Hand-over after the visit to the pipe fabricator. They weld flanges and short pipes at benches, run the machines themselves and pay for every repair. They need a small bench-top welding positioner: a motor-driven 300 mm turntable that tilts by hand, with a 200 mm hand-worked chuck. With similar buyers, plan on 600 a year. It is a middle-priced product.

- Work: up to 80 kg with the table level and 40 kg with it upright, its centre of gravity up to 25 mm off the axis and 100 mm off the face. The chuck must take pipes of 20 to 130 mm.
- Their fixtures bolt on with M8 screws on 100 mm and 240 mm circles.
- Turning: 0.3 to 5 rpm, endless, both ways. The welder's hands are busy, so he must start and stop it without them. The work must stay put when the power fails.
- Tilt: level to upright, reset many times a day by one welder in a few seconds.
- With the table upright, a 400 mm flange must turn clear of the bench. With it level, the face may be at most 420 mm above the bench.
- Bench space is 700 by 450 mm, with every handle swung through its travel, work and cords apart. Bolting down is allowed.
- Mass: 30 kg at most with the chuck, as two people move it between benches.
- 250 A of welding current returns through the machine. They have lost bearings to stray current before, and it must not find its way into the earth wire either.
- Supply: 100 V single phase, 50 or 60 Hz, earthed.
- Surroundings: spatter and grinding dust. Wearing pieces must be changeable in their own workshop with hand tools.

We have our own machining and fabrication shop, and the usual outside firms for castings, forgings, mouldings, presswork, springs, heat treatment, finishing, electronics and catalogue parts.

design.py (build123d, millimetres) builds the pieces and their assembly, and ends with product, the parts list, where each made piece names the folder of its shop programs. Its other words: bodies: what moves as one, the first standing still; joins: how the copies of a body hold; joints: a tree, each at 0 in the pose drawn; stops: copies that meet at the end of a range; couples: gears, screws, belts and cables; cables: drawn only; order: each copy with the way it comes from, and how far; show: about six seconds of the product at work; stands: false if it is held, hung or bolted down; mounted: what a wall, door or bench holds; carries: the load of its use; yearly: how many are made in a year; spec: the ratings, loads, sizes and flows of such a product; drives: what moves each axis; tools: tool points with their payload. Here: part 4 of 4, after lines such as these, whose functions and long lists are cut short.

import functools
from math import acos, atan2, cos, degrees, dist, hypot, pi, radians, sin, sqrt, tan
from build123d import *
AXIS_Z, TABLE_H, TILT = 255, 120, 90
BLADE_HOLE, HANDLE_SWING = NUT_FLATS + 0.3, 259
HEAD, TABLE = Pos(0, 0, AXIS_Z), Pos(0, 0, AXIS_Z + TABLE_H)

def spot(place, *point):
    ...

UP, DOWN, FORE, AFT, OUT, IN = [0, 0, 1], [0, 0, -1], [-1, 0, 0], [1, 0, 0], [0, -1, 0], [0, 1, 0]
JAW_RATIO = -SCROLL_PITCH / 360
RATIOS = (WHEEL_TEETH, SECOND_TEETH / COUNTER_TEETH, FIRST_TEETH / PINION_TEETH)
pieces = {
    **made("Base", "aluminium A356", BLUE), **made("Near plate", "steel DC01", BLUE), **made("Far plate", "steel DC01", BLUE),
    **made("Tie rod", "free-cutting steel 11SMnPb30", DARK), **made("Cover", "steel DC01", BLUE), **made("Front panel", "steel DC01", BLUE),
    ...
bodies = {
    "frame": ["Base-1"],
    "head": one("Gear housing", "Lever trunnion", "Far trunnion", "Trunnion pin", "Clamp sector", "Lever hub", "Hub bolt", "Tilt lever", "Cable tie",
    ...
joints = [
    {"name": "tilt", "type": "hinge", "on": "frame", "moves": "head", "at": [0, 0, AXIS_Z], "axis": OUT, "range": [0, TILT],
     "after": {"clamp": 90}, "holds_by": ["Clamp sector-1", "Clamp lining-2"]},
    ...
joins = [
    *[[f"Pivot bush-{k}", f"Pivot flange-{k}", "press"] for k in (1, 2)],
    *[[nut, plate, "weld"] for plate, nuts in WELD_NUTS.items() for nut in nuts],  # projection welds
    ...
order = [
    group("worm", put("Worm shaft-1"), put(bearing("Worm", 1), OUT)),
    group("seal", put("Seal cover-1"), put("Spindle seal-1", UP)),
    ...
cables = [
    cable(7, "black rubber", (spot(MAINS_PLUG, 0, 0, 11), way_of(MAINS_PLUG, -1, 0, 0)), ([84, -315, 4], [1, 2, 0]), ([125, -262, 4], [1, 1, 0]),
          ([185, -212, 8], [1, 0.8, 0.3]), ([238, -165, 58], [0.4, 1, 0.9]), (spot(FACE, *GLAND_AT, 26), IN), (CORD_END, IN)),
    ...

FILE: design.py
product = {
    "name": "Benchtop welding positioner with 200 mm lever chuck",
    "yearly": 600,
    "pieces": pieces, "bodies": bodies, "joins": joins, "joints": joints, "order": order, "cables": cables,
    "stops": [*[{"joint": "tilt", "at": a, "between": ["Clamp sector-1", "Clamp stud-1"]} for a in (0, TILT)],
              {"joint": "clamp", "at": HANDLE_SWING, "between": ["Clamp blade-1", "Lever hub-1"]}],
    "couples": [
        # the motor drives the table through a worm that locks itself; the train is listed from the table back
        {"follows": "worm", "drive": "rotation", "ratio": -RATIOS[0], "between": ["Worm shaft-1", "Worm wheel-1"]},
        {"follows": "countershaft", "drive": "worm", "ratio": -RATIOS[1], "between": ["Countershaft-1", "Second gear-1"]},
        {"follows": "motor", "drive": "countershaft", "ratio": -RATIOS[2], "between": ["Motor pinion-1", "First gear-1"]},
        *[{"follows": f"jaw {j}", "drive": "chuck", "ratio": JAW_RATIO, "between": [f"Jaw {j}-1", "Scroll-1"]} for j in "ABC"],
    ],
    # 0.095 N m x 600 x 0.39 (spur stages 0.9, polished worm 0.43); the board limits the current to 1.5 x rated; 3000 rpm / 600 = 5 rpm
    "drives": [{"joint": "rotation", "by": ["Motor case-1", "Motor rotor-1"], "rated": 22, "peak": 33, "speed": 30, "brake": False}],
    # rated 80 kg level, and 40 kg upright at 25 mm off the axis, which with friction and speeding up asks 14 N m; the larger mass is listed
    "tools": [{"on": "Table-1", "at": spot(TABLE, 0, 0, 100), "payload_kg": 80}],
    "carries": [{"on": ["Table-1"], "newtons": 785}],
    # empty it stands by itself; the rated load, upright, overhangs the base by 136 mm, so in use four M10 bolts hold it to the bench
    "stands": False, "mounted": ["Base-1"],
    "show": [
        {"move": {"chuck": 360, "speed": 120}, "seconds": 1.2}, {"move": {"clamp": 90}, "seconds": 0.4}, {"move": {"tilt": TILT}, "seconds": 1.3},
        {"move": {"clamp": 0, "direction": 15, "pedal": 4}, "seconds": 0.4}, {"move": {"rotation": 180}, "seconds": 3, "steady": True},
    ],
    "spec": {"grams": 30000, "volts": 100, "watts": 50, "mates": [["Table-1", "PCD 100"], ["Table-1", "PCD 240"]],
             "loads": [{"joint": "tilt", "newton_metres": 88}, {"joint": "rotation", "newton_metres": 9.8},
                       {"on": "Table-1", "newtons": 392, "way": FORE, "at": spot(TABLE, 0, 0, 100)},  # the upright load, across the spindle
                       {"on": "Ball knob-1", "newtons": 495, "way": DOWN}]},
}
